Hand-over after the visit to a builder of laser-welding cells, who sells them from a catalogue to fabrication shops. Those shops weld tube and small frames on a table and want the floor round it free. They need a six-axis welding robot arm that hangs upside down from its own fixed two-column portal, delivered with a work table and vice. They expect to take 200 a year. It is a mid-priced machine: cost matters, but not ahead of path accuracy.

**The arm**
- 20 kg at the flange; 1,811 mm reach from the vertical turning axis to the wrist centre.
- Top speeds from base to flange: 195, 175, 180, 360, 360 and 550 °/s.
- Tool moments up to 40 N m on the fourth and fifth axes, 20 N m on the sixth.
- At least 300° of turn at the base.
- Returns to a taught point within 0.1 mm.
- No more than 300 kg, because their lift table has to raise it.
- Running into an end stop at full speed with full load must not break the arm's main structure.

**The site**
- At most 3.3 m high and 4.2 m wide overall, and 2 t in all.
- At least 2.4 m of open floor between the supports.
- Two shifts a day, indoors, in welding dust.

**What it must work with**
- Their laser head with QBH fibre plug, and their seam camera. The fibre is 7 mm thick and may not bend tighter than 130 mm radius; a 20 mm hose runs with it.
- Their six-axis cabinet: 200 V three-phase to the motors, 90 V DC for brakes. Emergency stops are in the cabinet, and the customer builds the laser enclosure.
- Trial job: weld once round the top rim of an upright 127 mm tube without reclamping.

**Our side**
We are machine builders with a foundry behind us. Our boring head stops at 100 mm diameter, and we cannot heat-treat castings ourselves.

**Design reasoning**

**What the load asks of each axis**

The worst case is the arm stretched out level. A tool moment of 40 N m from 20 kg puts its centre of mass 40 / (20 × 9.81) = 0.20 m past the wrist centre. From the shoulder (J2) that is 1.66 + 0.20 = 1.87 m, or 366 N m. I estimate the upper arm at 30 kg, the elbow with its drives at 38 and the forearm with wrist at 22. They add about 740 N m, so J2 holds about 1,110 N m and the elbow axis (J3) about 380. J1 turns about a vertical line and only has to accelerate the arm.

**A portal narrower than the arm's reach**

With the flange 100 mm past the wrist centre, the arm sweeps 1,911 mm. Columns outside that circle need 3,822 mm between them. Two 300 mm columns and their foot plates make that 4,622 mm overall, against 4,200 allowed. I therefore set the columns 2,900 mm apart in the clear. Full reach is then available to the front and, outside the 20° that J1 cannot turn to, to the rear, but not along the beam.

The arm could also swing up in front of the beam and lift its wrist to 2.10 + 0.79 × cos 20° + 0.87 = 3.7 m, or sweep about 4.3 m with its laser head, stretched out past the columns. The controller therefore keeps every part of arm and tool below 3.2 m, within 2.0 m to either side of the middle, and clear of columns and beam.

Stiffness sizes the steel. J2's peak of 3,060 N m can twist the beam, half of it toward each column. A 300 × 300 × 10 box turns 1,530 N m × 1.6 m / (80 GPa × 2.48 × 10⁸ mm⁴) = 0.12 mrad, or 0.24 mm at the flange. A 200 × 200 × 8 box twists over four times as much, about 1 mm, and loses. The columns' bending adds another 1,530 N m × 2.6 m / (210 GPa × 1.57 × 10⁸ mm⁴) = 0.12 mrad. What the 0.5 mm in all does to the path has to be worked out. Columns and beam are sawn from the same S235 tube and welded to laser-cut plates. Eight M16 bolts at each column join them on site.

The robot's seat is a 40 mm pad under the beam. It is milled to 35 mm after welding and stress relief, so that weld distortion does not tilt the arm.

**Links and their materials**

The links are 150 mm out to the shoulder, 790 to the elbow, 250 of offset and 835 to the wrist. Reach is 150 + 790 + √(250² + 835²) = 1,811.6 mm.

Base and turret are cast iron. An iron upper arm would weigh about 80 kg and lift J2's holding torque to about 1,300 N m, more than its reducer is rated for. So upper arm, elbow, forearm, wrist case and tilt body are sand-cast A356. At 200 a year, sand moulds suit these large cored shapes. The castings go out for T6 treatment before machining. Pilots above 100 mm are jig ground, those on one axis in one holding.

**Three large joints**

J2 and J3 have motor and cycloidal reducer in line, which needs no extra gear case. J2 gets 1,225 N m at 145.6:1; J1's 980 N m class would fall short of 1,110. J3 gets 412 N m at 141:1.

The same layout on J1 would block its middle, and the harness would have to wrap round the outside through 340°. J1 therefore has a hollow reducer, with the motor 100 mm to one side and a 22:78 gear pair: 36.75 × 78 / 22 = 130:1. A pipe of 57 mm bore carries the cables.

The upper arm is clamped to J2's reducer by eighteen M10 screws of class 12.9. At 38 kN each and a friction of 0.15 they hold 18 × 38 × 0.15 × 0.055 = 5.6 kN m, against the 3.06 peak. Under bare heads the aluminium would see about 360 MPa. A hard steel ring brings that to 105.

**Wrist motors in the forearm**

The motors for J5 and J6 could sit at the elbow and drive through long nested shafts. Those would fill the J4 spindle, where the harness should pass, and their twist would add to the error at the nozzle. I put both motors on one aluminium plate at the end of the forearm. They weigh 3.4 kg and cost J3 about 21 N m, a twentieth of its rating.

J4 and J5 each use a 27:36 spur pair and a 51:1 hypoid set, 68:1 in all. With 1.27 N m from the motor and 70% efficiency that is about 60 N m. J6 runs through an equal spur pair, 9:1 hypoids, a mitre pair and a 17:85 spur pair, 45:1 in all; the last pair limits it to 30 N m. The hypoid sets are bought as lapped pairs.

Each hypoid pinion runs in two 7202 B bearings. At J5's 60 N m the front one carries an equivalent 1.15 kN: (8.8 / 1.15)³ gives 450 million turns, about 9,800 h at 15 rpm of the joint.

**Stops that spend themselves**

Stretched out at 195 °/s, the arm brings an estimated 1,015 J to J1's stop. A rigid stop would pass that into the castings. Here a 25 mm pin in the turret meets a tongue on a bolted S355 block. The tongue is meant to fold at 30 to 40 kN and then be replaced. J2 and J3 have urethane sleeves on 30 mm pins of 42CrMo4, each sunk 85 mm into a boss that ties both walls of the upper arm.

**Cables, fibre and dust**

The motor leads run through J1's pipe. Those for J3 to J6 loop to a duct on the upper arm and again to the elbow, and those for J5 and J6 go on through J4's 70 mm bore. Free lengths of 600 mm at J1 and 665 at J4 keep twist near 280 and 300°/m, for cable rated at 360.

Fibre and hose stay outside the arm. They are clamped under the pad, hang from a spring balancer and are clamped again before the head. Lip seals close every axis, with O-rings, gaskets or sealant at the fixed joints of the gear rooms. J4 and the wrist case run in oil and have sight glasses; the main reducers and tilt body run in grease.

**Building and servicing it**

The portal goes up first. On the bench, J1's reducer joins turret to base, then come the upper arm, the finished elbow and forearm, the plate with both wrist motors, and the wrist. Shims set the hypoid gears, and two jack screws set J6's last pair. The arm is then lifted to the pad on two dowels and four M16 screws. Before it first moves, the controller is given its zones and J1's torque limit; without them the arm must not run. Small holes that line up at 0° serve for mastering J1 to J5, and one in the flange marks J6. The two motor covers are moulded ABS and come off with a few screws.

**Check against the brief**

- Payload 20 kg: J2 needs about 1,110 of 1,225 N m and J3 about 380 of 412. Not yet shown: the masses are estimated and J3's margin is thin, so the links must be weighed, with the new wrist gears.
- Reach 1,811 mm: met to the front and to the rear, except in the 20° straight behind that J1 cannot turn to. Missed along the beam, where the column faces stand 1,450 mm from the turning axis. The controller bars that zone. The buyer must still say whether front and rear are enough.
- Speeds: met on J1 to J4, with motors at 29.2 × 145.6 = 4,250 of 5,000 rpm at most. J5 and J6 reach theirs with the gears drawn, where the fastest motor is J6's, which must also make up for J5's turning: 91.7 × 45 + 60 × 9 = 4,670 rpm of its 5,000. Both must be checked again with the ratios of the strain-wave gears.
- Tool moments: met on J4, with 59 N m. The gears drawn give 60 on J5 and 30 on J6; the strain-wave gears must be checked for the 40 and 20 asked.
- Base turn: J1 itself has 340°, with the arm drawn in to pass the columns. With the laser head on, missed: fibre, hose and balancer rope hang beside the shoulder, in the arm's way. The balancer and its safety wire must hang from a bracket that turns with the turret; the loop of fibre and hose between it and the pad's clamps has to be worked out for 300° and tested.
- Return within 0.1 mm: missed when the load reverses, otherwise to be tested. I estimate J6's play at the nozzle at 0.07 to 0.15 mm each way and J5's at 0.08; where the two add up, that is 0.15 to 0.23. Both axes need strain-wave gears, almost free of play, as their last stage; size, room in the wrist and price have to be worked out. J1 to J4 keep their play, and J1's counts most at full reach: one arc minute, usual for such reducers, is 0.29 mrad × 1,911 mm = 0.55 mm. Whether J1 needs an encoder on the turret must be worked out, and the return then tested from both sides.
- Arm under 300 kg: about 250, estimated. Whole machine under 2 t: about 1.7 t, estimated.
- Height: the portal stands 2,955 mm high, and the controller stops the arm at 3.2 m, against 3.3 allowed. Width: the portal takes 3,700 mm over the foot plates, and the controller holds arm and tool within 2 × 2.0 = 4.0 m, against 4.2. Neither is shown yet. That leaves 100 mm above and on each side for the overrun of an emergency stop. From full speed J1's 1,500 N m needs 1,015 / 1,500 = 0.68 rad to stop the arm, 1.3 m at the flange, so the controller must slow it ahead of each limit, and the overrun has to be measured. Open floor: met, 2,700 mm between foot plates.
- Full-speed stop: not shown. J1's tongue folds at up to 40 kN × 0.165 m = 6.6 kN m, which puts 52 × 6,600 / 2,450 = 140 MPa in the elbow's web before any shock; A356-T6 yields at about 165. J2's buffer may strike with 100 kN, and at 0.184 m that tips J1's reducer with 18 kN m, where its class bears about 4.9. Both stops must give way further at less force and then be tested, and the reducers must be examined afterwards.
- Two shifts in dust: seals and gear life to be tested.
- Laser head and seam camera: met, each on two screws and two dowels on a post at the flange.
- Fibre radius: laid out for 130 mm or more when welding; to be tested over full travel.
- Cabinet: met for power. All six motors take 200 V and have 90 V brakes. Whether it reads their encoders, keeps the zones and limits J1's torque must be asked of the buyer.
- Work table and vice: drawn, 940 × 1,220 mm with 180 mm jaws. The table stands loose and needs floor anchors, or a knock shifts the work.
- Tube rim: within travel, as no joint moves more than 10° from its start and J3, nearest to its end, has 11°. The weld itself is to be tested.
- Price: not costed. Mould tools for only 200 sets of covers a year and the jig-ground pilots weigh on it.

The elbow's 40 mm web is the casting to watch. At the 2,450 N m that J1 could give for a moment I estimate 52 MPa there, against about 55 that the cast skin endures. If it cracks, forearm and tool drop on whoever loads the table, so I allow at most 55 / 1.5 = 37 MPa. A thicker web would run into J3's reducer or its motor's cover, and its weight would eat into J3's margin. Instead the amplifier holds J1 at 1,500 N m, which leaves 52 × 1,500 / 2,450 = 32 MPa. Stretched out, J1 then takes 2 × 1,015 / (3.4 × 1,500) = 0.4 s to full speed instead of 0.24. The model below still lacks the wrist gears without play, the balancer's turning bracket, the softer stops for J1 and J2 and the table's floor anchors, and can't be released until it has them all.

design.py (build123d, millimetres) builds the pieces and their assembly, and ends with product, the parts list, where each made piece names the folder of its shop programs. Its other words: bodies: what moves as one, the first standing still; joins: how the copies of a body hold; joints: a tree, each at 0 in the pose drawn; couples: gears, screws, belts and cables; cables: drawn only; order: each copy with the way it comes from, and how far; show: about six seconds of the product at work; stands: false if it is held, hung or bolted down; mounted: what a wall, door or bench holds; yearly: how many are made in a year; spec: the ratings, loads, sizes and flows of such a product; drives: what moves each axis; tools: tool points with their payload. Part 1 of 5:

FILE: design.py
"""Six-axis laser welding robot, 20 kg and 1811 reach, hung upside down from a two-column portal."""
import math
from collections import namedtuple
from functools import cache

from build123d import *


# ---------------------------------------------------------------- sizes
# Each link is built as on the upright robot: X forward, Y to its left, Z away from the mounting face.
SHOULDER_OUT, SHOULDER_HIGH, ARM_LONG, ELBOW_OFFSET, FOREARM_LONG, FLANGE_OUT = 150, 525, 790, 250, 835, 100
POSE = {"J1": 17, "J2": 90, "J3": 194, "J4": -10, "J5": -40, "J6": 0}
LIMITS = {"J1": (-170, 170), "J2": (-100, 160), "J3": (-70, 205), "J4": (-200, 200), "J5": (-180, 180), "J6": (-450, 450)}
OVERRUN = 2  # from a limit of J1, J2 or J3 to its stop

GRIP, NEEDLE_GRIP, SLIP, LEAD_IN = 0.01, 0.04, 0.04, 0.5
EDGE_BREAK = 0.4  # ground off the cut edges that a hand meets on portal, table and long sheet covers
PILOT_SLIP = 0.02  # spigots of reducers and motors in their H7 seats: an input gear stands within 0.02 of its reducer's axis
DIAMOND_SLIP, DIAMOND_LAND = 0.02, 0.2  # a diamond pin's head: its play, and its lands as a part of the diameter; the hole may lie 0.05 off across them
DIAMOND_GRIP, SMALL_PIN_SUNK = 0.02, 7.5  # its p6 shank, tight in any H7 hole, and that shank's length on a 4 mm pin
BACKLASH, FINE_BACKLASH = 0.025, 0.005  # modules off each tooth; the fine one is that of the lapped mitre pair
MARK_D, MARK_DEEP = 4, 7  # zero marks: at 0 degrees a hole in each link lines up across the joint, and takes the mastering gauge
PITCH = {3: 0.5, 4: 0.7, 5: 0.8, 6: 1, 8: 1.25, 10: 1.5, 12: 1.75, 16: 2, 20: 2.5}
CLEAR = {3: 3.4, 4: 4.5, 5: 5.5, 6: 6.6, 8: 9, 10: 11, 12: 13.5, 16: 18, 20: 26}
CAP_HEAD = {3: (5.5, 2.5), 4: (7, 3), 5: (8.5, 4), 6: (10, 5), 8: (13, 6), 10: (16, 8), 12: (18, 10), 16: (24, 14)}  # ISO 4762: head, key
HEXAGON = {8: (13, 5.3, 6.8), 12: (18, 7.5, 10.8), 16: (24, 10, 14.8), 20: (30, 12.5, 18)}  # ISO 4017 and 4032: flats, head, nut
BEND_K, GASKET, SHIM = 0.38, 0.5, 0.5
CORD, GROOVE_DEEP, GROOVE_WIDE, MOTOR_SEAT = 2, 1.6, 2.8, 4.6  # O-rings are squeezed by a fifth

# Portal
COLUMN_X, BOX, BOX_WALL, BOX_CORNER = 1600, 300, 10, 20
FOOT_WIDE, FOOT_LONG, FOOT_THICK = 500, 950, 25
COLUMN_TOP, CAP_THICK, CAP_LONG, CAP_WIDE, CAP_X = 2615, 20, 800, 400, 1380
BEAM_UNDER, BEAM_LONG, LID_THICK = COLUMN_TOP + 2 * CAP_THICK, 3490, 6
PAD_LONG, PAD_STOCK, PAD_THICK, PAD_SEAT, PAD_THREAD, PAD_PIN_SUNK = 450, 40, 35, 350, 25, 15
MOUNT_HIGH, PAD_RIM = BEAM_UNDER - PAD_THICK, BEAM_UNDER - PAD_STOCK
RIB_THICK, FOOT_RIB_X, BRACE_Y, BEAM_RIB_X = 12, 110, 91, (205, 1030, 1390, 1735)
KNEE_LONG, KNEE_HIGH, KNEE_FOOT, KNEE_SLANT, KNEE_WIDE, KNEE_SHEET = 365, 480, 90, 55, 210, 5
TRUNKING, TRUNKING_WALL, TRUNKING_FROM, TRUNKING_LONG, TRUNKING_Z = 50, 2, 365, 1200, 2870  # on the beam's front
ANCHOR_X, ANCHOR_Y, CAP_BOLT_X, CAP_BOLT_Y = 205, 425, (-270, -80, 120, 280), 176
HOOK_AT, HOOK_ROD, HOOK_BEND, HOOK_LEGS, HOOK_TURN, HOOK_THREAD = (96, -187), 12, 24, (65, 94), 35, 15
EYE_LONG, EYE_END, EYE_HOLE, EYE_THICK, EYE_WIDE = 36, 13, 8.2, 0.4 * HOOK_ROD, 1.96 * HOOK_ROD  # the hook's end is hammered flat and drilled
SAFETY_EYE_AT, PAD_CLAMPS_AT, EYE_SHANK, CLEVIS_HALF = (200, -187), [(200, 160), (200, 70)], 17, 8

# Table, vice and work
TABLE_AT, TABLE_TURN, TABLE_WIDE, TABLE_LONG, TABLE_HIGH = (200, -280), 6, 940, 1220, 680
TABLE_TUBE, TABLE_WALL, TABLE_SHEET, TABLE_STAY = 40, 2, 5, 250
WORK_AT, WORK_D, WORK_WALL, WORK_LONG, WORK_SEAT = (-15, -633), 127, 4, 220, 135
VICE_BOLTS, VICE_FOOT = [(x, y) for x in (40, 170) for y in (-80, 80)], 18

# Base
BASE_SIDE, BASE_FOOT, BASE_HIGH, BASE_WALL, BASE_ROOF, BASE_BOLT, BASE_BOLT_SEAT = 343, 28, 250, 22, 226, 145, 25
PANEL_X, PANEL_Z, PANEL_WIDE, PANEL_HIGH, PANEL_THICK = -205, 105, 230, 150, 4
BATTERY_AT, SOCKETS_AT, BOARD_AT, BOARD_LONG, BOARD_WIDE, BOARD_THICK, STANDOFF = (-62, -12), [(82, 0), (12, -6)], (-44, 44), 110, 22, 1.6, 10
J1_STOP_OUT, J1_PIN_D, J1_PIN_SUNK, J1_PAD, J1_PAD_HIGH = 165, 25, 60, 3, 18
BLOCK_SEAT, BLOCK_HALF, BLOCK_THICK, BLOCK_FOOT, BLOCK_HIGH, TONGUE_ROOT = 214, 56, 30, 28, 108, 28  # J1's stop on the back of the base
PIPE_D, PIPE_BORE, PIPE_COLLAR, PIPE_FROM, PIPE_TO = 65, 57, 74, 242, 384

# J1: hollow cycloidal reducer of the RV-100C class
J1_D, J1_SPIGOT, J1_CARRIER, J1_SEAT, J1_TOP, J1_SLEEVE = 260, 216, 200, 247, 325, 80
J1_MODULE, J1_WHEEL, J1_PINION, J1_GEAR_Z, J1_GEAR_WIDE, J1_BEARING_Z, J1_SEAL_Z = 2, 78, 22, 331, 18, 353, 365
J1_SLEEVE_FLOOR, J1_SLEEVE_PLAY, J1_SLEEVE_GRIP = 305, 0.5, 0.02  # the input sleeve has one m5 seat for centre gear and bearing
J1_MOTOR = (0, J1_MODULE * (J1_WHEEL + J1_PINION) / 2)

# Turret
TURRET_D, TURRET_DECK, TURRET_PAD = 296, 372, 380
J2_AT, J2_FACE, J2_MOTOR_FACE = (SHOULDER_OUT, SHOULDER_HIGH), -74, -14
HOOD_REAR, HOOD_FRONT, HOOD_TOP, HOOD_KNEE, HOOD_LOW, HOOD_LEAN, HUMP_TOP = -110, 245, 615, 490, 385, 20, 653
COVER_WALL, COVER_START, SHOULDER_COVER_END, SEAM_GAP, DRAFT = 3, 25, 237, 2, math.tan(math.radians(1))
HUMP_BLEND, STEP_LEAN = 2, math.tan(math.radians(4))  # the moulds part along the covers' rims, and shut at this lean on each step
SEAM = [(85, J1_TOP), (85, HOOD_LOW), (40, HOOD_KNEE), (32, 585), (0, 620)]
EYE_AT, EYE_Z, REAR_EYE_AT, RIM_LUGS = (SHOULDER_OUT, -50), 633, (-120, -28), (-115, -65)

# Upper arm
ARM_INNER, ARM_OUTER, ARM_WALL, J2_RECESS, J3_RECESS, ARM_MARK_PAD = -100, -212, 14, -138, -132, 110
ARM_ROWS = [(0, 97, -176, -105), (60, 90, -190, -105), (130, 73, ARM_OUTER, -106), (200, 67, ARM_OUTER, -106), (600, 59, ARM_OUTER, -106),
            (680, 63, ARM_OUTER, -105), (790, 78, -166, -104), (850, 52, -144, -104)]  # z, half depth, outer y, inner y
ARM_CORE_HOLES, BUFFER_SEAT, J2_BUFFER_OUT, J2_BUFFERS_APART, J3_BUFFER_OUT = (260, 400, 540), -97, 184, 14, 108
BUFFER_D, STOP_D, STOP_LONG, STOP_SUNK, ANVIL_Y = 44, 30, 20, 85, -94
CLAMP_HIGH, BRANCH_HIGH, SLEEVE_D, BRANCH_D = 32, 14, 36, 15
BOLT_RING, J2_RING_D, J3_RING_D, CARRIER_PIN, CARRIER_PIN_SUNK = 4, 131, 94, (-38, 0), 10
DUCT_FROM, DUCT_TO, DUCT_HALF, DUCT_DEEP, DUCT_SHEET, DUCT_SCREWS, DUCT_SCREW_Y = 140, 660, 42, 22, 1.5, (200, 600), -221

# Elbow
J3_FACE, J3_MOTOR_FACE, ELBOW_COVER_END = -68, -20, 152
ELBOW_COVER = (-88, 90, -122, 76)  # rear, front, bottom, top
CASE_REAR, CASE_FRONT, CASE_HALF, CASE_CHAMFER, CASE_LID, LID_SPIGOT = 135, 235, 95, 50, 10, 5
J4_AT, J4_BEARING_X, J4_WHEEL_X, SPINDLE_FACE, SPINDLE_D, SPINDLE_BORE = (0, ELBOW_OFFSET), 199, 185, 239, 110, 70
NECK_RIBS, NECK_RIB, J4_GLASS_AT = (141, 166), 8, (165, ELBOW_OFFSET + 20)
J4_PINION, SHELF_Z = (178.5, 35), 86
WEB_OUTER, WEB_INNER = J3_FACE + 4, J3_MOTOR_FACE - 4
WEB_BLEND, LUG_BLEND = 20, 8  # the web runs into shelf and neck, and into the stop lugs, in these radii
WEB_POCKET_REAR, WEB_POCKET_TOP, WEB_POCKET_R = 120, 78, 15  # the pocket ends short of the lugs, which stand on the full web

# Wrist drives: each motor turns a hypoid pinion through one spur pair, in a closed room that the gear case's oil reaches through the pinion's open bearings
SPUR_MODULE, SPUR_PINION, SPUR_WHEEL, PINION_WIDE, WHEEL_WIDE = 1, 27, 36, 14, 12
SPUR_APART, J6_SPUR_APART = SPUR_MODULE * (SPUR_PINION + SPUR_WHEEL) / 2, SPUR_MODULE * SPUR_PINION
SHAFT, KEY, KEY_LONG, J6_KEY_LONG, KEY_SEAT = 12, 4, 10, 16, 2.5  # DIN 6885
HOLDER_D, HOLDER_LONG, HOLDER_FLANGE, HOLDER_EAR, HOLDER_EAR_R, HOLDER_TURN = 40, 58, 5, 26, 5.5, 120
SPUR_ROOM, MOTOR_PLATE, MOTOR_SHOULDER, MOTORS_APART, SPACER_LONG, END_WASHER = 27, 10, 4, 61, 3, 1.2
Hypoid = namedtuple("Hypoid", "ratio wheel head head_long addendum reach")  # head: the pinion's pitch diameter
HYPOID = {"J4": Hypoid(51, 150, 13, 25, 1.5, 38), "J5": Hypoid(51, 116, 13, 25, 1.5, 38), "J6": Hypoid(9, 74, 10, 16, 1, 43)}
J6_WHEEL, J6_PINION = 85, 17
J6_APART = SPUR_MODULE * (J6_WHEEL + J6_PINION) / 2

# Forearm and wrist
FORE_INNER, FORE_OUTER, FORE_HALF, FORE_WALL, FORE_COLLAR, FORE_END = -36, -133, 70, 7, 270, 680
FORE_ROWS = [(SPINDLE_FACE, -68, 49), (290, -88, 56), (350, -108, 62), (420, -123, 67), (510, -131, 69), (600, FORE_OUTER, FORE_HALF), (FORE_END, FORE_OUTER, FORE_HALF)]  # x, outer y, half height
FORE_COVER_FROM, FORE_COVER_LEAN, FORE_COVER_LONG, FORE_COVER_STEP, FORE_COVER_FOOT, FORE_COVER_WALL, FORE_SEAT_WALL = (320, -78), 9.5, 208, 58, 5, 4, 8
ROOT_BLEND, ROOT_LONG, SEAT_BLEND = 20, 32, 12  # radii at the collar and at the ends of the cover's seat
GUARD_FROM, GUARD_TO, GUARD_TOP, GUARD_SHEET, GUARD_SCREWS, GUARD_SCREW_Z = 272, 655, 45, 2, (400, 520, 640), 56
WRIST_FROM, WRIST_INNER, NOSE, WRIST_AT = FORE_END + MOTOR_PLATE + GASKET, -68, 74, (FOREARM_LONG, 0)
J5_BEARING_Y, J5_PITCH_Y, J5_OFFSET, J6_OFFSET, NECK_GAP = -77, -99.5, -34, 14, 1
J5_PINION = (J5_PITCH_Y - HYPOID["J5"].head / 2, J5_OFFSET)
J6_HYPOID_PINION = (J5_PITCH_Y - HYPOID["J5"].addendum - NECK_GAP - HYPOID["J6"].addendum - HYPOID["J6"].head / 2, J6_OFFSET)  # its teeth and neck pass over the tips of J5's wheel
TILT_INNER, TILT_OUTER, TILT_HALF, TILT_BACK, TILT_FACE, J6_BEARING_X, PASSAGE, FLANGE_D = -29, -67, 46, 42, 63, 73, 50, 80
MITRE_MODULE, MITRE_TEETH, MITRE_FRONT, MITRE_BACK, J6_GEAR_X, J6_PILOT, J6_SHIFT = 2, 20, 14.5, 32, 51, 8, 0.15

# Tool
ADAPTER_THICK, POST_WIDE, POST_THICK, POST_LONG, HEAD_ALONG, CAMERA_ALONG, TOOL_SCREW_STEP = 12, 40, 25, 200, 172, 32, 12
NOZZLE_OUT, NOZZLE_LONG, NOZZLE_LEAN, STAND_OFF, COLLIMATOR_LONG, COLLIMATOR_LEAN = 105, 82, 25, 16, 145, 20
CAMERA_AT, HOSE_ARM_FROM, HOSE_ARM_LONG, HOSE_ARM_WIDE, HOSE_ARM_THICK = (0, 44, 80), 40, 150, 20, 10
FIBRE_D, HOSE_D, HOSE_APART, HOSE_PORT = 7, 20, 32, 100  # the last two: in a clamp, and along the collimator

Motor = namedtuple("Motor", "side pilot pcd screw flange shaft shaft_long key case brake cap")
LARGE = Motor(130, 110, 145, 8, 14, 22, 50, 6, 125, 45, 45)
MEDIUM = Motor(90, 80, 100, 6, 10, 16, 40, 5, 95, 32, 33)
SMALL = Motor(60, 50, 70, 5, 7, 14, 30, 5, 70, 28, 27)
Reducer = namedtuple("Reducer", "d thick spigot spigot_long carrier out pcd screw sunk out_pcd out_count sleeve motor motor_back")
J2_REDUCER = Reducer(200, 24, 160, 30, 140, 44, 180, 8, 9, 110, 18, 36, LARGE, J2_MOTOR_FACE - J2_FACE)
J3_REDUCER = Reducer(160, 30, 124, 20, 105, 46, 142, 6, 7, 76, 9, 28, MEDIUM, J3_MOTOR_FACE - J3_FACE)
J1_RATIO, J2_RATIO, J3_RATIO = 36.75, 145.6, 141
Roller = namedtuple("Roller", "bore middle d wide inner_pcd outer_pcd count")
RU85, RU124 = Roller(55, 85, 120, 15, 65, 105, 8), Roller(80, 124, 165, 22, 97, 148, 10)
BEARINGS = {"608": (8, 22, 7), "7201": (12, 32, 10), "7202": (15, 35, 11), "NA4901": (12, 24, 13), "6816": (80, 100, 10)}
SEALS = {"J1": (PIPE_D, 80, 8), "J2": (J2_REDUCER.carrier, 160, 10), "J3": (J3_REDUCER.carrier, 125, 10), "J4 front": (SPINDLE_D, 130, 8),
         "J4 rear": (RU124.bore, 95, 7), "J5": (75, 90, 7), "J6": (56, 68, 5), "J6 front": (FLANGE_D, 95, 5), "Cross shaft": (16, 35, 7)}  # shaft, seat, width
# The lips' tracks on cable pipe, spindle and flange are induction hardened and plunge ground

# ---------------------------------------------------------------- features
SUB, AND = Mode.SUBTRACT, Mode.INTERSECT


def spot(axis, w, at=(0, 0)):
    """The point at w along an axis; at is (y, z) across X, (x, z) across Y and (x, y) across Z."""
    u, v = at[:2]
    return Vector({"X": (w, u, v), "Y": (u, w, v), "Z": (u, v, w)}[axis[-1]])


def way(side):
    return spot(side, -1 if side[0] == "-" else 1)


def seat(side, w, at=(0, 0)):
    """The plane at w that looks toward a side such as "-Y"."""
    return Plane(spot(side, w, at), (0, 1, 0) if side[-1] == "X" else (1, 0, 0), way(side))


def polar(r, angle, at=(0, 0)):
    return at[0] + r * math.cos(math.radians(angle)), at[1] + r * math.sin(math.radians(angle))


def ring(pcd, count, start=0, at=(0, 0)):
    return [polar(pcd / 2, start + 360 * k / count, at) for k in range(count)]


def oblong(u0, u1, v0, v1, r=0):
    return [(u0, v0, r), (u1, v0, r), (u1, v1, r), (u0, v1, r)]


def octagon(u0, u1, v0, v1, c, r=0):
    return [(u0 + c, v0, r), (u1 - c, v0, r), (u1, v0 + c, r), (u1, v1 - c, r), (u1 - c, v1, r), (u0 + c, v1, r), (u0, v1 - c, r), (u0, v0 + c, r)]


def sketch(axis, w, corners):
    """A face across an axis from corners (u, v) or (u, v, radius)."""
    points, runs = [spot(axis, w, c) for c in corners], []
    for k, (p, c) in enumerate(zip(points, corners)):
        a, b = (points[k - 1] - p).normalized(), (points[(k + 1) % len(points)] - p).normalized()
        r, half = c[2] if len(c) > 2 else 0, math.radians(a.get_angle(b)) / 2
        runs.append([p + a * (r / math.tan(half)), p + (a + b).normalized() * (r / math.sin(half) - r), p + b * (r / math.tan(half))] if r else [p])
    edges = []
    for run, after in zip(runs, runs[1:] + runs[:1]):
        edges += [Edge.make_three_point_arc(*run)] if len(run) > 1 else []
        edges += [Edge.make_line(run[-1], after[0])] if (run[-1] - after[0]).length > 1e-6 else []
    return Face(Wire(edges))


def prism(axis, corners, w0, w1, mode=Mode.ADD):
    return extrude(sketch(axis, min(w0, w1), corners), abs(w1 - w0), dir=way(axis), mode=mode)


def barrel(axis, d, w0, w1, at=((0, 0),), mode=Mode.ADD):
    return extrude([Face(Wire.make_circle(d / 2, seat(axis, min(w0, w1), p))) for p in at], abs(w1 - w0), dir=way(axis), mode=mode)


def blend(axis, rows, mode=Mode.ADD, ruled=True):
    """A loft through rows (w, corners)."""
    return loft([sketch(axis, w, corners) for w, corners in rows], ruled=ruled, mode=mode)


def turned(profile, axis="Z", at=(0, 0), mode=Mode.ADD):
    """A revolve of corners (diameter, w) or (diameter, w, radius)."""
    plane = seat(axis, 0, at)
    return revolve(plane * sketch("Y", 0, [(c[0] / 2, *c[1:]) for c in profile]), Axis(plane.origin, plane.z_dir), mode=mode)


def round_inside(piece, r, axis, w0, w1=None):
    """Fillets a casting's inside corners that lie at w0 along an axis, or between w0 and w1."""
    sides = {}
    for face in piece.faces():
        for edge in face.edges():
            if all(w0 - 0.01 < (edge @ t).dot(way(axis)) < (w1 or w0) + 0.01 for t in (0, 0.5, 1)):
                sides.setdefault(edge, [edge % 0.5]).append(face.normal_at(edge @ 0.5))
    fillet([edge for edge, (along, *normals) in sides.items() if normals[0].cross(normals[-1]).dot(along) < -0.35], r)


def stepped(start, outside, inside=(), edge=0.4):
    """A turned profile from steps (diameter, up to z), outside and inside, with its edges chamfered."""
    def side(steps):
        return [p for (d, z), before in zip(steps, [start, *(s[1] for s in steps)]) for p in ((d, before), (d, z))]
    points, out = side(outside) + side(inside or [(0, outside[-1][1])])[::-1], []
    for a, p, b in zip(points[-1:] + points, points, points[1:] + points[:1]):
        convex = (p[0] - a[0]) * (b[1] - p[1]) - (p[1] - a[1]) * (b[0] - p[0]) > 0
        toward = [(p[0] + math.copysign(2 * edge, q[0] - p[0]), p[1]) if q[1] == p[1] else (p[0], p[1] + math.copysign(edge, q[1] - p[1])) for q in (a, b)]
        out += toward if convex and p[0] else [p]
    return out


def on(side, w, at=((0, 0),)):
    """Planes at the mouths of holes, or under the heads of screws."""
    return [seat(side, w, p) for p in at]


def raised(planes, by):
    return [p.offset(by) for p in planes]


def corners4(u, v, at=(0, 0)):
    return [(at[0] + a * u, at[1] + b * v) for a in (-1, 1) for b in (-1, 1)]


# What is machined: each cut starts at its planes and goes against their normals.
Cut = namedtuple("Cut", "kind planes d depth through corners", defaults=(0, 0, False, None))
BORES = ("bore", "seat", "pilot")


def faced(side, w):
    return Cut("face", on(side, w))


def bored(planes, d, depth, through=False):
    return Cut("bore", planes, d, depth, through)


def seated(planes, d, depth):
    """An H7 seat with a lead-in."""
    return Cut("seat", planes, d, depth)


def piloted(planes, d, depth):
    """An H7 seat that the boring head can't cut; it is jig ground in one holding with the others on its axis"""
    return Cut("pilot", planes, d, depth)


def bearing_seat(size):
    """Diameter (N7) and width of a bearing's seat."""
    return BEARINGS[size][1] - GRIP, BEARINGS[size][2]


def drilled(planes, d, depth, through=True):
    return Cut("drill", planes, d, depth, through)


def reamed(planes, d, depth, through=False):
    return Cut("ream", planes, d, depth, through)


def tapped(planes, d, depth, through=False):
    return Cut("tap", planes, d, depth, through)


def pocketed(side, w, corners, depth):
    return Cut("pocket", on(side, w), 0, depth, False, (side, w, corners))


def zero_mark(side, w, at):
    return reamed(on(side, w, [at]), MARK_D, MARK_DEEP)


def pilot_hole(cut):
    """Diameter and full depth of the hole that is drilled first."""
    if cut.kind == "tap":
        return {8: 6.8, 12: 10.2}.get(cut.d, cut.d - PITCH[cut.d]), cut.depth + 2 * PITCH[cut.d]
    return (cut.d - 0.2, cut.depth + 0.5) if cut.kind == "ream" else (cut.d, cut.depth)


def machine(cuts):
    for cut in cuts:
        if cut.kind == "pocket":
            extrude(sketch(*cut.corners), cut.depth, dir=-cut.planes[0].z_dir, mode=SUB)
        elif cut.kind != "face":
            r = cut.d / 2
            profile = [(0, 0), *([(r + LEAD_IN, 0), (r, -LEAD_IN)] if cut.kind in ("seat", "pilot") else [(r, 0)]), (r, -cut.depth)]
            if cut.through or cut.kind in BORES:
                profile += [(0, -cut.depth)]
            else:
                d, deep = pilot_hole(cut)
                profile += [(d / 2, -cut.depth), (d / 2, -deep)] * (d < cut.d) + [(0, -deep - d / 2 * math.tan(math.radians(20)))]
            tool = Solid.revolve(sketch("Y", 0, profile), 360, Axis.Z)
            add([tool.moved(p.location) for p in cut.planes], mode=SUB)


def half_tooth(module, teeth, r, backlash):
    """Half the angle of an involute tooth of 20 degrees, at the radius r."""
    pitch, angle = module * teeth / 2, math.radians(20)
    a = math.acos(min(pitch * math.cos(angle) / r, 1))
    return math.degrees((math.pi / 2 - backlash) * module / 2 / pitch + math.tan(angle) - angle - math.tan(a) + a)


def hobbed(module, teeth, z0, z1, backlash=BACKLASH):
    """Cuts the teeth into a blank; one tooth stands on +X."""
    pitch = module * teeth / 2
    base, root, past = pitch * math.cos(math.radians(20)), pitch - 1.25 * module, pitch + 1.1 * module
    low, step, gaps = max(base, root), 360 / teeth, []
    for k in range(teeth):
        flanks = [[spot("Z", z0, polar(r, tooth * step + s * half_tooth(module, teeth, r, backlash))) for r in (root, low, (low + past) / 2, past)] for tooth, s in ((k, 1), (k + 1, -1))]
        edges = [Edge.make_three_point_arc(*f[1:]) for f in flanks] + [Edge.make_line(*f[:2]) for f in flanks if low > root]
        edges += [Edge.make_line(flanks[0][0], flanks[1][0]), Edge.make_three_point_arc(flanks[0][3], spot("Z", z0, polar(past, (k + 0.5) * step)), flanks[1][3])]
        gaps.append(Face(Wire(edges)))
    extrude(gaps, z1 - z0, dir=(0, 0, 1), mode=SUB)


def keyway_top(d, key):
    return d / 2 + {4: 1.8, 5: 2.3, 6: 2.8, 10: 3.3}[key]


def keyway(d, key, z0, z1):
    prism("Z", oblong(0, keyway_top(d, key), -key / 2, key / 2), z0, z1, SUB)


def fitted_key(d, key, z0, z1):
    prism("Z", oblong(d / 2 - 2, keyway_top(d, key) - 0.2, -key / 2, key / 2), z0, z1)


def key_slot(z, long, wide=KEY - 2 * GRIP):
    return oblong(-wide / 2, wide / 2, z - long / 2, z + long / 2, wide / 2)


def key_seats(*zs, long=KEY_LONG):
    return [pocketed("+X", SHAFT / 2 + 0.2, key_slot(z, long), KEY_SEAT + 0.2) for z in zs]


def end_thread(side, z):
    """For the screw that clamps gear, spacers and inner rings against a shaft's shoulder."""
    return tapped(on(side, z), 5, 12)


def face_groove(side, z, bore):
    floor = z - way(side).Z * GROOVE_DEEP
    turned(oblong(bore + CORD - GROOVE_WIDE, bore + CORD + GROOVE_WIDE, min(z, floor), max(z, floor)), mode=SUB)


def anvil(out, limit, sense, long, wide, at=(0, 0)):
    """The outline of a cast lug that stands square in a buffer's way, just past the angle of its limit; sense 1 if it comes anticlockwise."""
    angle = limit + sense * OVERRUN
    return [(*polar(BUFFER_D / 2 + along, angle + sense * 90, polar(out + across, angle, at)), r) for along, across, r in oblong(0, long, -wide / 2, wide / 2, 4)]


def stop_pin(d, sunk):
    """Profile and cuts of a pressed pin; its bore vents the seat, and the thread draws it after a crash."""
    half = (STOP_LONG + sunk) / 2 + 1
    return stepped(-sunk, [(d + 4 * GRIP, STOP_LONG)], edge=1), [drilled(on("+Z", STOP_LONG), 8.5, half), drilled(on("-Z", -sunk), 8.5, half), tapped(on("+Z", STOP_LONG), 10, 15)]


# Sheet metal: a flat outline with holes (d, places) and windows; a bend (from, to, angle) folds up what lies left of its line.
Sheet = namedtuple("Sheet", "thick outline holes windows bends", defaults=((), (), ()))


def bend_zone(thick, angle):
    return math.radians(abs(angle)) * thick * (1 + BEND_K)


def unfolded(thick, legs, angles):
    """Where the bend lines and the end lie in the flat, for legs measured along the middle of the sheet."""
    lines, run = [], legs[0]
    for leg, angle in zip(legs[1:], angles):
        short = 1.5 * thick * math.tan(math.radians(abs(angle)) / 2) - bend_zone(thick, angle) / 2
        lines.append(run - short)
        run += leg - 2 * short
    return *lines, run


def break_edges(piece):
    chamfer([edge for face in piece.faces().filter_by(Plane.XY) for edge in face.outer_wire().edges()], EDGE_BREAK)


def sheet_piece(sheet, cuts=(), dressed=False):
    t = sheet.thick
    with BuildPart() as piece:
        prism("Z", sheet.outline, 0, t)
        if dressed:
            break_edges(piece)
        for d, at in sheet.holes:
            barrel("Z", d, 0, t, at, SUB)
        for window in sheet.windows:
            prism("Z", window, 0, t, SUB)
        for a, b, angle in sheet.bends:
            along, zone = (Vector(b) - Vector(a)).normalized(), bend_zone(t, angle)
            out = Vector(0, 0, 1).cross(along)
            start = Plane(Vector(a) - out * (zone / 2), z_dir=out)
            hinge = Axis(start.origin + Vector(0, 0, 2 * t if angle > 0 else -t), along * math.copysign(1, angle))
            flange = split(piece.part, start.offset(zone), Keep.TOP, mode=Mode.PRIVATE)
            split(piece.part, start, Keep.BOTTOM)
            revolve([f for f in piece.faces() if all(abs(start.to_local_coords(Vector(v)).Z) < 1e-4 for v in f.vertices())], hinge, abs(angle))
            add(flange.translate(-out * zone).rotate(hinge, abs(angle)))
        machine(cuts)
    return piece.part


# Plates that are milled all over: axis, outline, from, to, cuts.
Plate = namedtuple("Plate", "axis outline start end cuts")


def milled_plate(plate):
    with BuildPart() as piece:
        prism(plate.axis, plate.outline, plate.start, plate.end)
        machine(plate.cuts)
    return piece.part


def lathe_piece(profile, cuts=()):
    with BuildPart() as piece:
        turned(profile)
        machine(cuts)
    return piece.part


def finished(casting, cuts):
    # Edges where a cut runs out into the cast skin are tumbled, or on the large castings broken by hand, before paint; drawn sharp
    with BuildPart() as piece:
        add(casting)
        machine(cuts)
    return piece.part


def box_section(side, wall, corner, long, cuts=(), dressed=False):
    with BuildPart() as tube:
        with BuildSketch():
            RectangleRounded(side, side, corner)
            RectangleRounded(side - 2 * wall, side - 2 * wall, corner - wall, mode=SUB)
        extrude(amount=long)
        if dressed:
            break_edges(tube)
        machine(cuts)
    return tube.part


def centred(wide, high, r=0, at=(0, 0)):
    return oblong(at[0] - wide / 2, at[0] + wide / 2, at[1] - high / 2, at[1] + high / 2, r)


# ---------------------------------------------------------------- portal
ANCHORS = corners4(ANCHOR_X, ANCHOR_Y)
CAP_BOLTS = [(x, s * CAP_BOLT_Y) for x in CAP_BOLT_X for s in (-1, 1)]
BASE_BOLTS, BASE_PINS = corners4(BASE_BOLT, BASE_BOLT), corners4(112, 160)
FOOT_PLATE = Sheet(FOOT_THICK, centred(FOOT_WIDE, FOOT_LONG, 10), [(CLEAR[20], ANCHORS), (40, [(0, 0)])])  # the middle hole vents the column
FOOT_RIB = Sheet(RIB_THICK, [(0, 0), (285, 0), (285, 25), (20, 550), (0, 550)])
CAP_PLATE = Sheet(CAP_THICK, centred(CAP_LONG, CAP_WIDE, 4), [(20, CAP_BOLTS)])
KNEE_SLOPE = (KNEE_LONG - KNEE_FOOT) / math.cos(math.radians(KNEE_SLANT))
KNEE_TIP, KNEE_TURNS = polar(KNEE_SLOPE, KNEE_SLANT, (KNEE_FOOT, -KNEE_HIGH)), (KNEE_SLANT, 90 - KNEE_SLANT)
KNEE_BRACE = Sheet(RIB_THICK, [(0, 0), (0, -KNEE_HIGH), (KNEE_FOOT, -KNEE_HIGH, 8), (*KNEE_TIP, 8), (KNEE_LONG, 0)])
KNEE_MITRES = [KNEE_SHEET / 2 * math.tan(math.radians(turn) / 2) for turn in KNEE_TURNS]
*KNEE_BENDS, KNEE_END = unfolded(KNEE_SHEET, [KNEE_FOOT + KNEE_MITRES[0], KNEE_SLOPE + sum(KNEE_MITRES), KNEE_MITRES[1] - KNEE_TIP[1]], KNEE_TURNS)
KNEE_STRIP = Sheet(KNEE_SHEET, oblong(0, KNEE_END, -KNEE_WIDE / 2, KNEE_WIDE / 2), [(10, [(KNEE_FOOT / 2, 0)])],  # closes a pair of braces to a box
                   bends=[((x, KNEE_WIDE / 2), (x, -KNEE_WIDE / 2), turn) for x, turn in zip(KNEE_BENDS, KNEE_TURNS)][::-1])
BEAM_RIB = Sheet(RIB_THICK, [(0, 0), (48, 0), (48, 15), (12, 170), (0, 170)])
BEAM_LID = Sheet(LID_THICK, centred(BOX - 8, BOX - 8, BOX_CORNER - 4), [(10, [(0, 0)])])  # vented
COLUMN_LUG = Sheet(RIB_THICK, [(0, -40), (55, -40, 25), (55, 40, 25), (0, 40)], [(26, [(26, 0)])])
# The pad's seat is faced, tapped and reamed in one set-up once the beam is welded and stress relieved. All its threads and pin holes are blind, so none meets a seam
ROBOT_PAD = Sheet(PAD_STOCK, centred(PAD_LONG, CAP_WIDE, 4))
PAD_CLAMP_HOLES = drilled(on("+Z", PAD_STOCK, corners4(155, 188)), CLEAR[8], PAD_STOCK)  # the rims stay as rolled, and are screwed down on the mill
ROBOT_PAD_CUTS = [tapped(on("+Z", PAD_THICK, BASE_BOLTS), 16, PAD_THREAD),
                  *(tapped(on("+Z", z, [(x, -y) for x, y in at]), d, long + 3)
                    for z, at, d, long in ((PAD_STOCK, [HOOK_AT], HOOK_ROD, HOOK_THREAD), (PAD_STOCK, [SAFETY_EYE_AT], 10, EYE_SHANK), (PAD_THICK, PAD_CLAMPS_AT, 8, 10)))]
ROBOT_PAD_PINS = reamed(on("+Z", PAD_THICK, [(-y, x) for x, y in BASE_PINS[::3]]), 8, PAD_PIN_SUNK)
COLUMN_LONG = COLUMN_TOP - FOOT_THICK


def make_column():
    return box_section(BOX, BOX_WALL, BOX_CORNER, COLUMN_LONG)


def make_beam():
    return box_section(BOX, BOX_WALL, BOX_CORNER, BEAM_LONG, dressed=True)


def make_cable_trunking():
    with BuildPart() as trunking:
        add(box_section(TRUNKING, TRUNKING_WALL, 2 * TRUNKING_WALL, TRUNKING_LONG))
        chamfer(trunking.faces().filter_by(Plane.XY).edges(), EDGE_BREAK)
    return trunking.part


def make_foot_plate():
    return sheet_piece(FOOT_PLATE, dressed=True)


def make_foot_rib():
    return sheet_piece(FOOT_RIB, dressed=True)


def make_cap_plate():
    return sheet_piece(CAP_PLATE, dressed=True)


def make_knee_brace():
    return sheet_piece(KNEE_BRACE, dressed=True)


def make_knee_strip():
    return sheet_piece(KNEE_STRIP, dressed=True)


def make_beam_rib():
    return sheet_piece(BEAM_RIB)


def make_beam_lid():
    return sheet_piece(BEAM_LID)


def make_column_lug():
    return sheet_piece(COLUMN_LUG)


def make_robot_pad():
    with BuildPart() as pad:
        prism("Z", ROBOT_PAD.outline, 0, PAD_STOCK)
        break_edges(pad)
        half, end = PAD_SEAT / 2, PAD_LONG / 2
        side = [(half, PAD_THICK), (half, PAD_STOCK - EDGE_BREAK), (half + EDGE_BREAK, PAD_STOCK)]
        prism("X", side + [(-y, z) for y, z in side[::-1]], -end, end, SUB)
        for s in (-1, 1):
            prism("Y", [(s * end, PAD_THICK), (s * (end - EDGE_BREAK), PAD_THICK), (s * end, PAD_THICK - EDGE_BREAK)], 1 - half, half - 1, SUB)
        machine([PAD_CLAMP_HOLES, *ROBOT_PAD_CUTS, ROBOT_PAD_PINS])
    return pad.part


HOOK_ARC = [spot("Y", 0, polar(HOOK_BEND, 180 + HOOK_TURN * k / 2, (HOOK_BEND, -HOOK_LEGS[0]))) for k in range(3)]
HOOK_TIP = Plane(HOOK_ARC[-1], way("+Y"), spot("Y", 0, polar(1, HOOK_TURN - 90))).offset(HOOK_LEGS[1])
HOOK_EYE = HOOK_TIP.offset(-EYE_END).origin


def make_balancer_hook():
    """Balancer and hoses, 60 N, bend its thread with 33 MPa: a seventh of what it bears."""
    neck = EYE_LONG + 1.2 * HOOK_ROD
    with BuildPart() as hook:
        with BuildLine() as path:
            Line((0, 0, 0), HOOK_ARC[0])
            ThreePointArc(*HOOK_ARC)
            Line(HOOK_ARC[-1], HOOK_TIP.offset(-neck).origin)
        with BuildSketch():
            Circle(HOOK_ROD / 2)
        sweep(path=path.line)
        rod, flat = (HOOK_TIP * sketch("Z", -z, centred(thick, wide, thick / 2)) for z, thick, wide in ((neck, HOOK_ROD, HOOK_ROD + 0.1), (EYE_LONG, EYE_THICK, EYE_WIDE)))
        loft([rod, flat], ruled=True)
        extrude(flat, EYE_LONG, dir=HOOK_TIP.z_dir)
        barrel("Y", EYE_HOLE, -HOOK_ROD, HOOK_ROD, [(HOOK_EYE.X, HOOK_EYE.Z)], SUB)
    return hook.part


BALANCER_DRUM, BALANCER_END = (0, -98), -200
BALANCER_LUG = polar(70, 50, BALANCER_DRUM)


def make_spring_balancer():
    """Hangs by a bolt through its clevis, which is the origin; the lug takes the safety wire."""
    with BuildPart() as balancer:
        prism("Y", [(-11, -40), (11, -40), (11, 11, 10), (-11, 11, 10)], -CLEVIS_HALF, CLEVIS_HALF)
        prism("X", oblong(-EYE_THICK / 2, EYE_THICK / 2, -22, 12), -12, 12, SUB)
        barrel("Y", EYE_HOLE, -CLEVIS_HALF, CLEVIS_HALF, mode=SUB)
        turned([(0, -30), (84, -30, 4), (88, -25), (128, -25, 12), (128, 25, 12), (88, 25), (84, 30, 4), (0, 30)], "Y", BALANCER_DRUM)
        with Locations(seat("Y", 0, BALANCER_LUG)):
            Torus(8, 2.5)
        turned([(0, -150), (26, -150), (20, -172), (8, -174), (8, -182), (22, -184, 4), (22, BALANCER_END, 4), (0, BALANCER_END)])
    return balancer.part


# ---------------------------------------------------------------- table, vice and work
TABLE_LEG_LONG, TABLE_SHORT_RAIL, TABLE_LONG_RAIL = TABLE_HIGH - TABLE_SHEET, TABLE_WIDE - 2 * TABLE_TUBE, TABLE_LONG - 2 * TABLE_TUBE
TABLE = Pos(*TABLE_AT) * Rot(0, 0, TABLE_TURN)
VICE = Pos(*WORK_AT, TABLE_HIGH)
TABLE_TOP = Sheet(TABLE_SHEET, centred(TABLE_WIDE, TABLE_LONG, 2 * TABLE_WALL), [(CLEAR[12], [tuple((TABLE.inverse() * VICE * Pos(*p)).position)[:2] for p in VICE_BOLTS])])
RAIL_VENT = [drilled(on("-Y", -TABLE_TUBE / 2, [(0, 60)]), 5, TABLE_WALL)]


def make_table_leg():
    return box_section(TABLE_TUBE, TABLE_WALL, 2 * TABLE_WALL, TABLE_LEG_LONG)


def make_table_short_rail():
    return box_section(TABLE_TUBE, TABLE_WALL, 2 * TABLE_WALL, TABLE_SHORT_RAIL, RAIL_VENT)


def make_table_long_rail():
    return box_section(TABLE_TUBE, TABLE_WALL, 2 * TABLE_WALL, TABLE_LONG_RAIL, RAIL_VENT)


def make_table_top():
    return sheet_piece(TABLE_TOP, dressed=True)


def make_bench_vice():
    jaw = WORK_D / 2
    with BuildPart() as vice:
        prism("Z", oblong(10, 200, -100, 100, 30), 0, VICE_FOOT)
        prism("Y", [(25, VICE_FOOT), (190, VICE_FOOT), (190, 150, 10), (160, 150), (135, 215, 45), (jaw, 215), (jaw, 130), (25, 130)], -52, 52)
        prism("Y", [(-150, 25, 15), (-jaw, 25), (-jaw, 215), (-125, 215, 50), (-150, 150, 20)], -48, 48)
        for s in (-1, 1):
            prism("Y", oblong(s * jaw, s * (jaw + 22), 183, 217), -90, 90)
        prism("X", oblong(-36, 36, 55, WORK_SEAT, 4), -100, 310)
        barrel("X", 36, -185, -150, [(0, 85)])
        barrel("Y", 16, -130, 130, [(-170, 85)])
        barrel("Z", CLEAR[12], 0, VICE_FOOT, VICE_BOLTS, SUB)
    return vice.part


def make_work_tube():
    with BuildPart() as tube:
        barrel("Z", WORK_D, 0, WORK_LONG)
        barrel("Z", WORK_D - 2 * WORK_WALL, 0, WORK_LONG, mode=SUB)
    return tube.part


# ---------------------------------------------------------------- base
J1_CARRIER_BOLTS, J1_CASE_BOLTS = ring(140, 9), ring(236, 10)
PANEL_SCREWS = [(y, s * (PANEL_HIGH / 2 - 8)) for y in (8 - PANEL_WIDE / 2, 0, PANEL_WIDE / 2 - 8) for s in (-1, 1)]
PANEL = Plane((PANEL_X, 0, PANEL_Z), (0, -1, 0), (-1, 0, 0))
BATTERY_SCREWS = corners4(30, 43, BATTERY_AT)
Socket = namedtuple("Socket", "at screws window")
POWER_SOCKET, ENCODER_SOCKET = Socket(SOCKETS_AT[0], (16, 51.5), (35, 82)), Socket(SOCKETS_AT[1], (16, 41.5), (35, 60))  # Han 16 B and Han 10 B: screws at 32 x 103 and 32 x 83
SOCKET_SCREWS = [p for s in (POWER_SOCKET, ENCODER_SOCKET) for p in corners4(*s.screws, s.at)]
BLOCK_SCREWS, BLOCK_DOWELS = ([(-J1_STOP_OUT, s * y) for s in (-1, 1)] for y in (BLOCK_HALF - 14, 18))
BLOCK_PIN_SUNK = 13
BUTTRESS_BACK = -J1_STOP_OUT - BLOCK_THICK / 2 - 6
BASE_CLAMP, EARTH_SCREW = seat("-Z", 84, (0, -108)), seat("-Z", BASE_ROOF, (-48, -84))
BOARD_SCREWS = [(s * (BOARD_LONG / 2 - 5), 0) for s in (-1, 1)]


def on_panel(w, at):
    return [Plane(PANEL.location * Pos(*p, w)) for p in at]


@cache
def base_casting():
    with BuildPart() as base:
        prism("Z", centred(BASE_SIDE, BASE_SIDE, 24), 0, BASE_FOOT)
        blend("Z", [(BASE_FOOT, centred(318, 318, 105)), (BASE_ROOF + 8, centred(282, 282, 134)), (BASE_HIGH, centred(262, 262, 126))])
        round_inside(base, 6, "Z", BASE_FOOT)
        prism("X", centred(PANEL_WIDE, PANEL_HIGH, 10, (0, PANEL_Z)), PANEL_X, -60)
        prism("X", oblong(-105, 105, 20, 40), -165, -60)
        prism("Z", oblong(BUTTRESS_BACK, -100, -BLOCK_HALF - 5, BLOCK_HALF + 5, 10), PANEL_Z + PANEL_HIGH / 2 - 5, BLOCK_SEAT)  # under J1's stop
        blend("Z", [(0, centred(322 - 2 * BASE_WALL, 322 - 2 * BASE_WALL, 90)), (BASE_ROOF - 2, centred(282 - 2 * BASE_WALL, 282 - 2 * BASE_WALL, 134 - BASE_WALL))], SUB)
        round_inside(base, 8, "Z", BASE_ROOF - 2)
        prism("X", centred(PANEL_WIDE - 28, PANEL_HIGH - 30, 6, (0, PANEL_Z)), PANEL_X, -50, SUB)
        ledge = BASE_CLAMP.origin
        prism("X", [(-140, ledge.Z), (ledge.Y + 11, ledge.Z, 3), (ledge.Y + 11, ledge.Z + 24, 10), (-140, ledge.Z + 80)], -13, 13)
    return base.part


BASE_PIN_HOLES = drilled(on("-Z", 0, BASE_PINS), 8.1, BASE_FOOT)
BASE_CUTS = [faced("-Z", 0), bored(on("-Z", BASE_ROOF - 2, J1_CARRIER_BOLTS), 22, 2), drilled(on("-Z", 0, BASE_BOLTS), CLEAR[16], BASE_FOOT),
             tapped([BASE_CLAMP], 8, 12), bored([EARTH_SCREW.offset(2)], 22, 2), tapped([EARTH_SCREW], 5, 13),
             faced("+Z", BASE_HIGH), piloted(on("+Z", BASE_HIGH), J1_CARRIER, BASE_HIGH - J1_SEAT), seated(on("+Z", J1_SEAT), PIPE_COLLAR, J1_SEAT - PIPE_FROM),
             bored(on("+Z", PIPE_FROM), PIPE_D + 2, PIPE_FROM - BASE_ROOF + 2, True), drilled(on("+Z", J1_SEAT, J1_CARRIER_BOLTS), CLEAR[12], J1_SEAT - BASE_ROOF),
             bored(on("+Z", BASE_FOOT, BASE_BOLTS), 34, BASE_FOOT - BASE_BOLT_SEAT),
             faced("+Z", BLOCK_SEAT), tapped(on("+Z", BLOCK_SEAT, BLOCK_SCREWS), 16, 31), reamed(on("+Z", BLOCK_SEAT, BLOCK_DOWELS), 12, BLOCK_PIN_SUNK),
             faced("-X", PANEL_X), tapped(on_panel(0, PANEL_SCREWS), 5, 12), zero_mark("-X", BUTTRESS_BACK - 1, (0, BLOCK_SEAT - 10))]


def make_base():
    return finished(base_casting(), [BASE_PIN_HOLES, *BASE_CUTS])


# The turret's pin meets a urethane pad on either side of the block's tongue, which stays elastic to 20 kN, where J1's peak torque gives 9.
# Stretched out with 20 kg at full speed the arm brings 1015 J: the tongue, tapered to even strength, then folds by 28 (10 degrees of J1) at 30 to 40 kN, and is renewed.
TONGUE_HALF = round(J1_STOP_OUT * math.sin(math.radians(LIMITS["J1"][1] + OVERRUN)) - J1_PIN_D / 2 - J1_PAD)
BLOCK_SIDE = [(BLOCK_HALF, 0), (BLOCK_HALF, BLOCK_FOOT), (TONGUE_ROOT / 2, BLOCK_FOOT, 8), (TONGUE_HALF, BLOCK_HIGH - J1_PAD_HIGH - 3, 20), (TONGUE_HALF, BLOCK_HIGH)]
BLOCK_HOLES, BLOCK_PIN_HOLES = ([(y, BLOCK_THICK / 2) for _, y in at] for at in (BLOCK_SCREWS, BLOCK_DOWELS))
J1_STOP_BLOCK = Plate("Z", BLOCK_SIDE + [(-x, *rest) for x, *rest in BLOCK_SIDE[::-1]], 0, BLOCK_THICK,
                      [drilled(on("-Y", 0, BLOCK_HOLES), CLEAR[16], BLOCK_FOOT), reamed(on("-Y", 0, BLOCK_PIN_HOLES), 12, 12)])
J1_STOP_PIN = stop_pin(J1_PIN_D, J1_PIN_SUNK)  # 520 MPa while the tongue folds, and 160 in its seat


def make_j1_stop_block():
    return milled_plate(J1_STOP_BLOCK)


def make_j1_stop_pin():
    return lathe_piece(*J1_STOP_PIN)


def make_j1_stop_pad():
    with BuildPart() as pad:
        prism("Z", centred(BLOCK_THICK, J1_PAD_HIGH, 2), 0, J1_PAD)
    return pad.part


CONNECTOR_PLATE = Sheet(PANEL_THICK, centred(PANEL_WIDE, PANEL_HIGH, 10), [(CLEAR[5], PANEL_SCREWS)], [centred(75, 75, 6, BATTERY_AT), *(centred(*s.window, 3, s.at) for s in (POWER_SOCKET, ENCODER_SOCKET))])
STANDOFFS = [(BOARD_AT[0] + x, BOARD_AT[1] + y) for x, y in BOARD_SCREWS]
CONNECTOR_PLATE_CUTS = [tapped(on("+Z", PANEL_THICK, BATTERY_SCREWS + SOCKET_SCREWS), 4, PANEL_THICK, True), reamed(on("+Z", PANEL_THICK, STANDOFFS), 4.2, PANEL_THICK, True)]


def make_connector_plate():
    return sheet_piece(CONNECTOR_PLATE, CONNECTOR_PLATE_CUTS)


def make_battery_box():
    with BuildPart() as box:
        prism("Z", centred(74, 74, 8), -118, 0)
        prism("Z", centred(80, 96, 5), 0, 4)
        blend("Z", [(4, centred(76, 76, 8)), (20, centred(72, 72, 8))])
        barrel("Z", 14, 20, 24)
        barrel("Z", CLEAR[4], 0, 4, [(x - BATTERY_AT[0], y - BATTERY_AT[1]) for x, y in BATTERY_SCREWS], SUB)
    return box.part

def panel_socket(s, *contacts):
    """A housing with a locking lever round each end; contacts are (diameter, places)."""
    end = s.screws[1] - 5
    with BuildPart() as socket:
        for side in (-1, 1):
            prism("Z", oblong(-29, 29, side * 12, side * (end + 14), 4), 15, 25)
        prism("Z", centred(50, 2 * end + 21, 2), 15, 25, SUB)
        barrel("X", 7, -27, 27, [(side * 20, 20) for side in (-1, 1)])
        prism("Z", centred(43, 2 * end + 20, 4), 0, 4)
        prism("Z", centred(43, 2 * end, 5), 4, 28)
        prism("Z", centred(*s.window, 3), 14, 28, SUB)
        prism("Z", centred(s.window[0] - 1, s.window[1] - 2, 3), -14, 0)
        prism("Z", oblong(14, 18, -3, 3), 14, 26)  # the key
        for d, at in contacts:
            barrel("Z", d, 14, 22, at)
        barrel("Z", CLEAR[4], 0, 4, corners4(*s.screws), SUB)
    return socket.part


def make_base_socket():
    return panel_socket(POWER_SOCKET, (4, [(x, y) for x in (-9, 0, 9) for y in (-32, -21, -10)]), (1.6, [(x, y) for x in (-9, -3, 3, 9) for y in range(2, 33, 6)]))


def make_encoder_socket():
    return panel_socket(ENCODER_SOCKET, (1.6, [(x, y) for x in range(-10, 11, 4) for y in range(-21, 22, 7)]))


def make_battery_board():
    with BuildPart() as board:
        prism("Z", centred(BOARD_LONG, BOARD_WIDE), 0, BOARD_THICK)
        barrel("Z", 3.2, 0, BOARD_THICK, BOARD_SCREWS, SUB)
    return board.part


CABLE_PIPE = stepped(0, [(PIPE_COLLAR + 0.08, J1_SEAT - PIPE_FROM), (PIPE_D, PIPE_TO - PIPE_FROM)], [(PIPE_BORE, PIPE_TO - PIPE_FROM)], 1)


def make_cable_pipe():
    return lathe_piece(CABLE_PIPE)


def make_pipe_grommet():
    with BuildPart() as grommet:
        turned([(PIPE_BORE + 0.4, -10), (PIPE_BORE + 0.4, 0), (PIPE_D, 0), (PIPE_D, 3, 1), (PIPE_BORE - 5, 3, 3), (PIPE_BORE - 5, -10)])
    return grommet.part


def ring_clamp(*rings):
    """Stands on its stud, with the cables along X; rings are (bore, height)."""
    top = rings[-1][1]
    with BuildPart() as clamp:
        turned([(0, -10), (8, -10), (8, 0), (14, 0), (14, top), (0, top)])
        for bore, high in rings:
            barrel("X", bore + 9, -8, 8, [(0, high)])
            barrel("X", bore, -8, 8, [(0, high)], SUB)
    return clamp.part


def make_harness_clamp():
    return ring_clamp((SLEEVE_D, CLAMP_HIGH))


def make_branch_clamp():
    return ring_clamp((BRANCH_D, BRANCH_HIGH))


def make_twin_clamp():
    return ring_clamp((FIBRE_D, CLAMP_HIGH), (HOSE_D, CLAMP_HIGH + HOSE_APART))


# ---------------------------------------------------------------- J1 and the turret
J1_BOLT_SEAT, J1_CASE_RING, J1_CARRIER_RING, CARRIER_RING = J1_TOP - 25, 218, 88, 52  # the rings' bores


def make_j1_reducer_case():
    inside = J1_CARRIER + 0.1
    with BuildPart() as case:
        turned(stepped(BASE_HIGH + 2, [(J1_D, J1_TOP), (J1_SPIGOT - PILOT_SLIP, J1_TOP + 4)], [(inside, 270), (inside + 10, 310), (inside, J1_TOP + 4)]))
        face_groove("+Z", J1_TOP, J1_CASE_RING)
        machine([bored(on("-Z", BASE_HIGH + 2, J1_CASE_BOLTS), 17.5, J1_BOLT_SEAT - BASE_HIGH - 2), drilled(on("-Z", J1_BOLT_SEAT, J1_CASE_BOLTS), CLEAR[10], 25)])
    return case.part


J1_CARRIER_THREADS = tapped(on("-Z", J1_SEAT, J1_CARRIER_BOLTS), 12, 24)


def make_j1_reducer_carrier():
    d = J1_CARRIER - PILOT_SLIP
    with BuildPart() as carrier:
        turned(stepped(J1_SEAT, [(d, 270.05), (d + 10, 309.95), (d, J1_TOP + 2)], [(PIPE_D + 1, J1_SLEEVE_FLOOR), (J1_SLEEVE + 6.2, J1_TOP + 2)]))
        face_groove("-Z", J1_SEAT, J1_CARRIER_RING)
        machine([J1_CARRIER_THREADS])
    return carrier.part


def make_j1_reducer_input():
    top = J1_BEARING_Z + BEARINGS["6816"][2]
    with BuildPart() as sleeve:
        turned(stepped(J1_SLEEVE_FLOOR + J1_SLEEVE_PLAY, [(J1_SLEEVE + 6, J1_GEAR_Z), (J1_SLEEVE + J1_SLEEVE_GRIP, top)], [(PIPE_D + 3, top)]))
        fitted_key(J1_SLEEVE, 10, J1_GEAR_Z + 1, J1_GEAR_Z + J1_GEAR_WIDE - 1)
    return sleeve.part


Gear = namedtuple("Gear", "module teeth wide bore key hub hub_long screw", defaults=(0, 0, 0))
CENTRE_GEAR = Gear(J1_MODULE, J1_WHEEL, J1_GEAR_WIDE, J1_SLEEVE, 10, J1_SLEEVE + 6, J1_BEARING_Z - J1_GEAR_Z - J1_GEAR_WIDE)  # its hub rests on the 6816 bearing's inner ring
J1_PINION_WIDE = J1_GEAR_WIDE + 6  # each motor pinion's hub stops on its shaft's shoulder, 1 clear of the motor's face
J1_MOTOR_PINION = Gear(J1_MODULE, J1_PINION, J1_PINION_WIDE, LARGE.shaft, LARGE.key, 38, LARGE.shaft_long - J1_PINION_WIDE - MOTOR_SHOULDER, 6)
WRIST_PINION = Gear(SPUR_MODULE, SPUR_PINION, WHEEL_WIDE, SHAFT, KEY)
MOTOR_PINION = Gear(SPUR_MODULE, SPUR_PINION, PINION_WIDE, SMALL.shaft, SMALL.key, 24, SMALL.shaft_long - PINION_WIDE - MOTOR_SHOULDER, 4)
WRIST_WHEEL = Gear(SPUR_MODULE, SPUR_WHEEL, WHEEL_WIDE, SHAFT, KEY)


def gear_blank(gear):
    return stepped(-gear.hub_long, [(gear.hub, 0)] * bool(gear.hub) + [(gear.module * (gear.teeth + 2), gear.wide)], [(gear.bore, gear.wide)])


def hub_thread(gear):
    return [tapped(on("-X", -gear.hub / 2, [(0, -gear.hub_long / 2)]), gear.screw, (gear.hub - gear.bore) / 2 + 1, True)] * bool(gear.screw)


def spur_gear(gear):
    with BuildPart() as wheel:
        turned(gear_blank(gear))
        keyway(gear.bore, gear.key, -gear.hub_long, gear.wide)
        machine(hub_thread(gear))
        hobbed(gear.module, gear.teeth, 0, gear.wide)
    return wheel.part


def make_centre_gear():
    return spur_gear(CENTRE_GEAR)


def make_j1_motor_pinion():
    return spur_gear(J1_MOTOR_PINION)


def make_motor_pinion():
    return spur_gear(MOTOR_PINION)


def make_wrist_pinion():
    return spur_gear(WRIST_PINION)


def make_wrist_wheel():
    return spur_gear(WRIST_WHEEL)


def hood(inset=0, rear=HOOD_REAR, low=HOOD_LOW, r=22):
    """The side view that the turret's hood and the shoulder cover share."""
    lean = math.radians(HOOD_LEAN)
    front, knee = HOOD_FRONT - inset, HOOD_KNEE + inset * math.tan(lean / 2)
    r, crown = max(r - inset, 8), max(45 - inset, 20)
    return [(rear + inset, low + inset, r), (front - (knee - low - inset) * math.tan(lean), low + inset, r), (front, knee, crown), (front, HOOD_TOP - inset, crown), (rear + inset, HOOD_TOP - inset, r)]


def drafted(plane, start=0):
    """A place on a cover's wall, which leans in from y = start on."""
    return Plane(plane.origin - plane.z_dir * DRAFT * (plane.origin.Y - start), way("+Y") - plane.z_dir * DRAFT, plane.z_dir + way("+Y") * DRAFT)


HOOD_SLOPE = Plane((HOOD_FRONT, 0, HOOD_KNEE), (0, 1, 0), Vector(1, 0, 0).rotate(Axis.Y, HOOD_LEAN))
SHOULDER_COVER_SCREWS = [drafted(p) for p in (seat("+X", HOOD_FRONT, (56, 525)), Plane(HOOD_SLOPE.location * Pos(84, -58)), seat("-X", HOOD_REAR, (52, 422)),
                                              seat("+Z", HOOD_TOP, (95, 36)), seat("+Z", HUMP_TOP, (32, 35)))]
BAFFLE_SCREWS, EYES = [(x, 4) for x in (-95, -68)], [seat("+Z", EYE_Z, EYE_AT), seat("+Z", TURRET_PAD, REAR_EYE_AT)]
J1_PIN = on("-Z", J1_TOP, [(J1_STOP_OUT, 0)])
J2_FRONT_STOP = round(polar(J2_BUFFER_OUT, 90 - LIMITS["J2"][1] - OVERRUN, J2_AT)[0] - BUFFER_D / 2)
J2_REAR_STOP = anvil(J2_BUFFER_OUT, 90 - LIMITS["J2"][0] + J2_BUFFERS_APART, 1, 74, 40, J2_AT)
TURRET_CLAMP = Plane((-75, -80, TURRET_DECK), (0, -1, 0), (0, 0, 1))
TURRET_PLUGS = [seat("+Z", TURRET_DECK, (-70, -18)), seat("-Y", 1 - TURRET_D / 2, (0, 342)), seat("-X", 42, (-30, SHOULDER_HIGH))]  # J1's two grease ports, midway between the case bolts, and J2's second
J2_CASE_BOLTS = ring(J2_REDUCER.pcd, 16, 0, J2_AT)


def motor_bolts(motor, at=(0, 0)):
    return ring(motor.pcd, 4, 45, at)
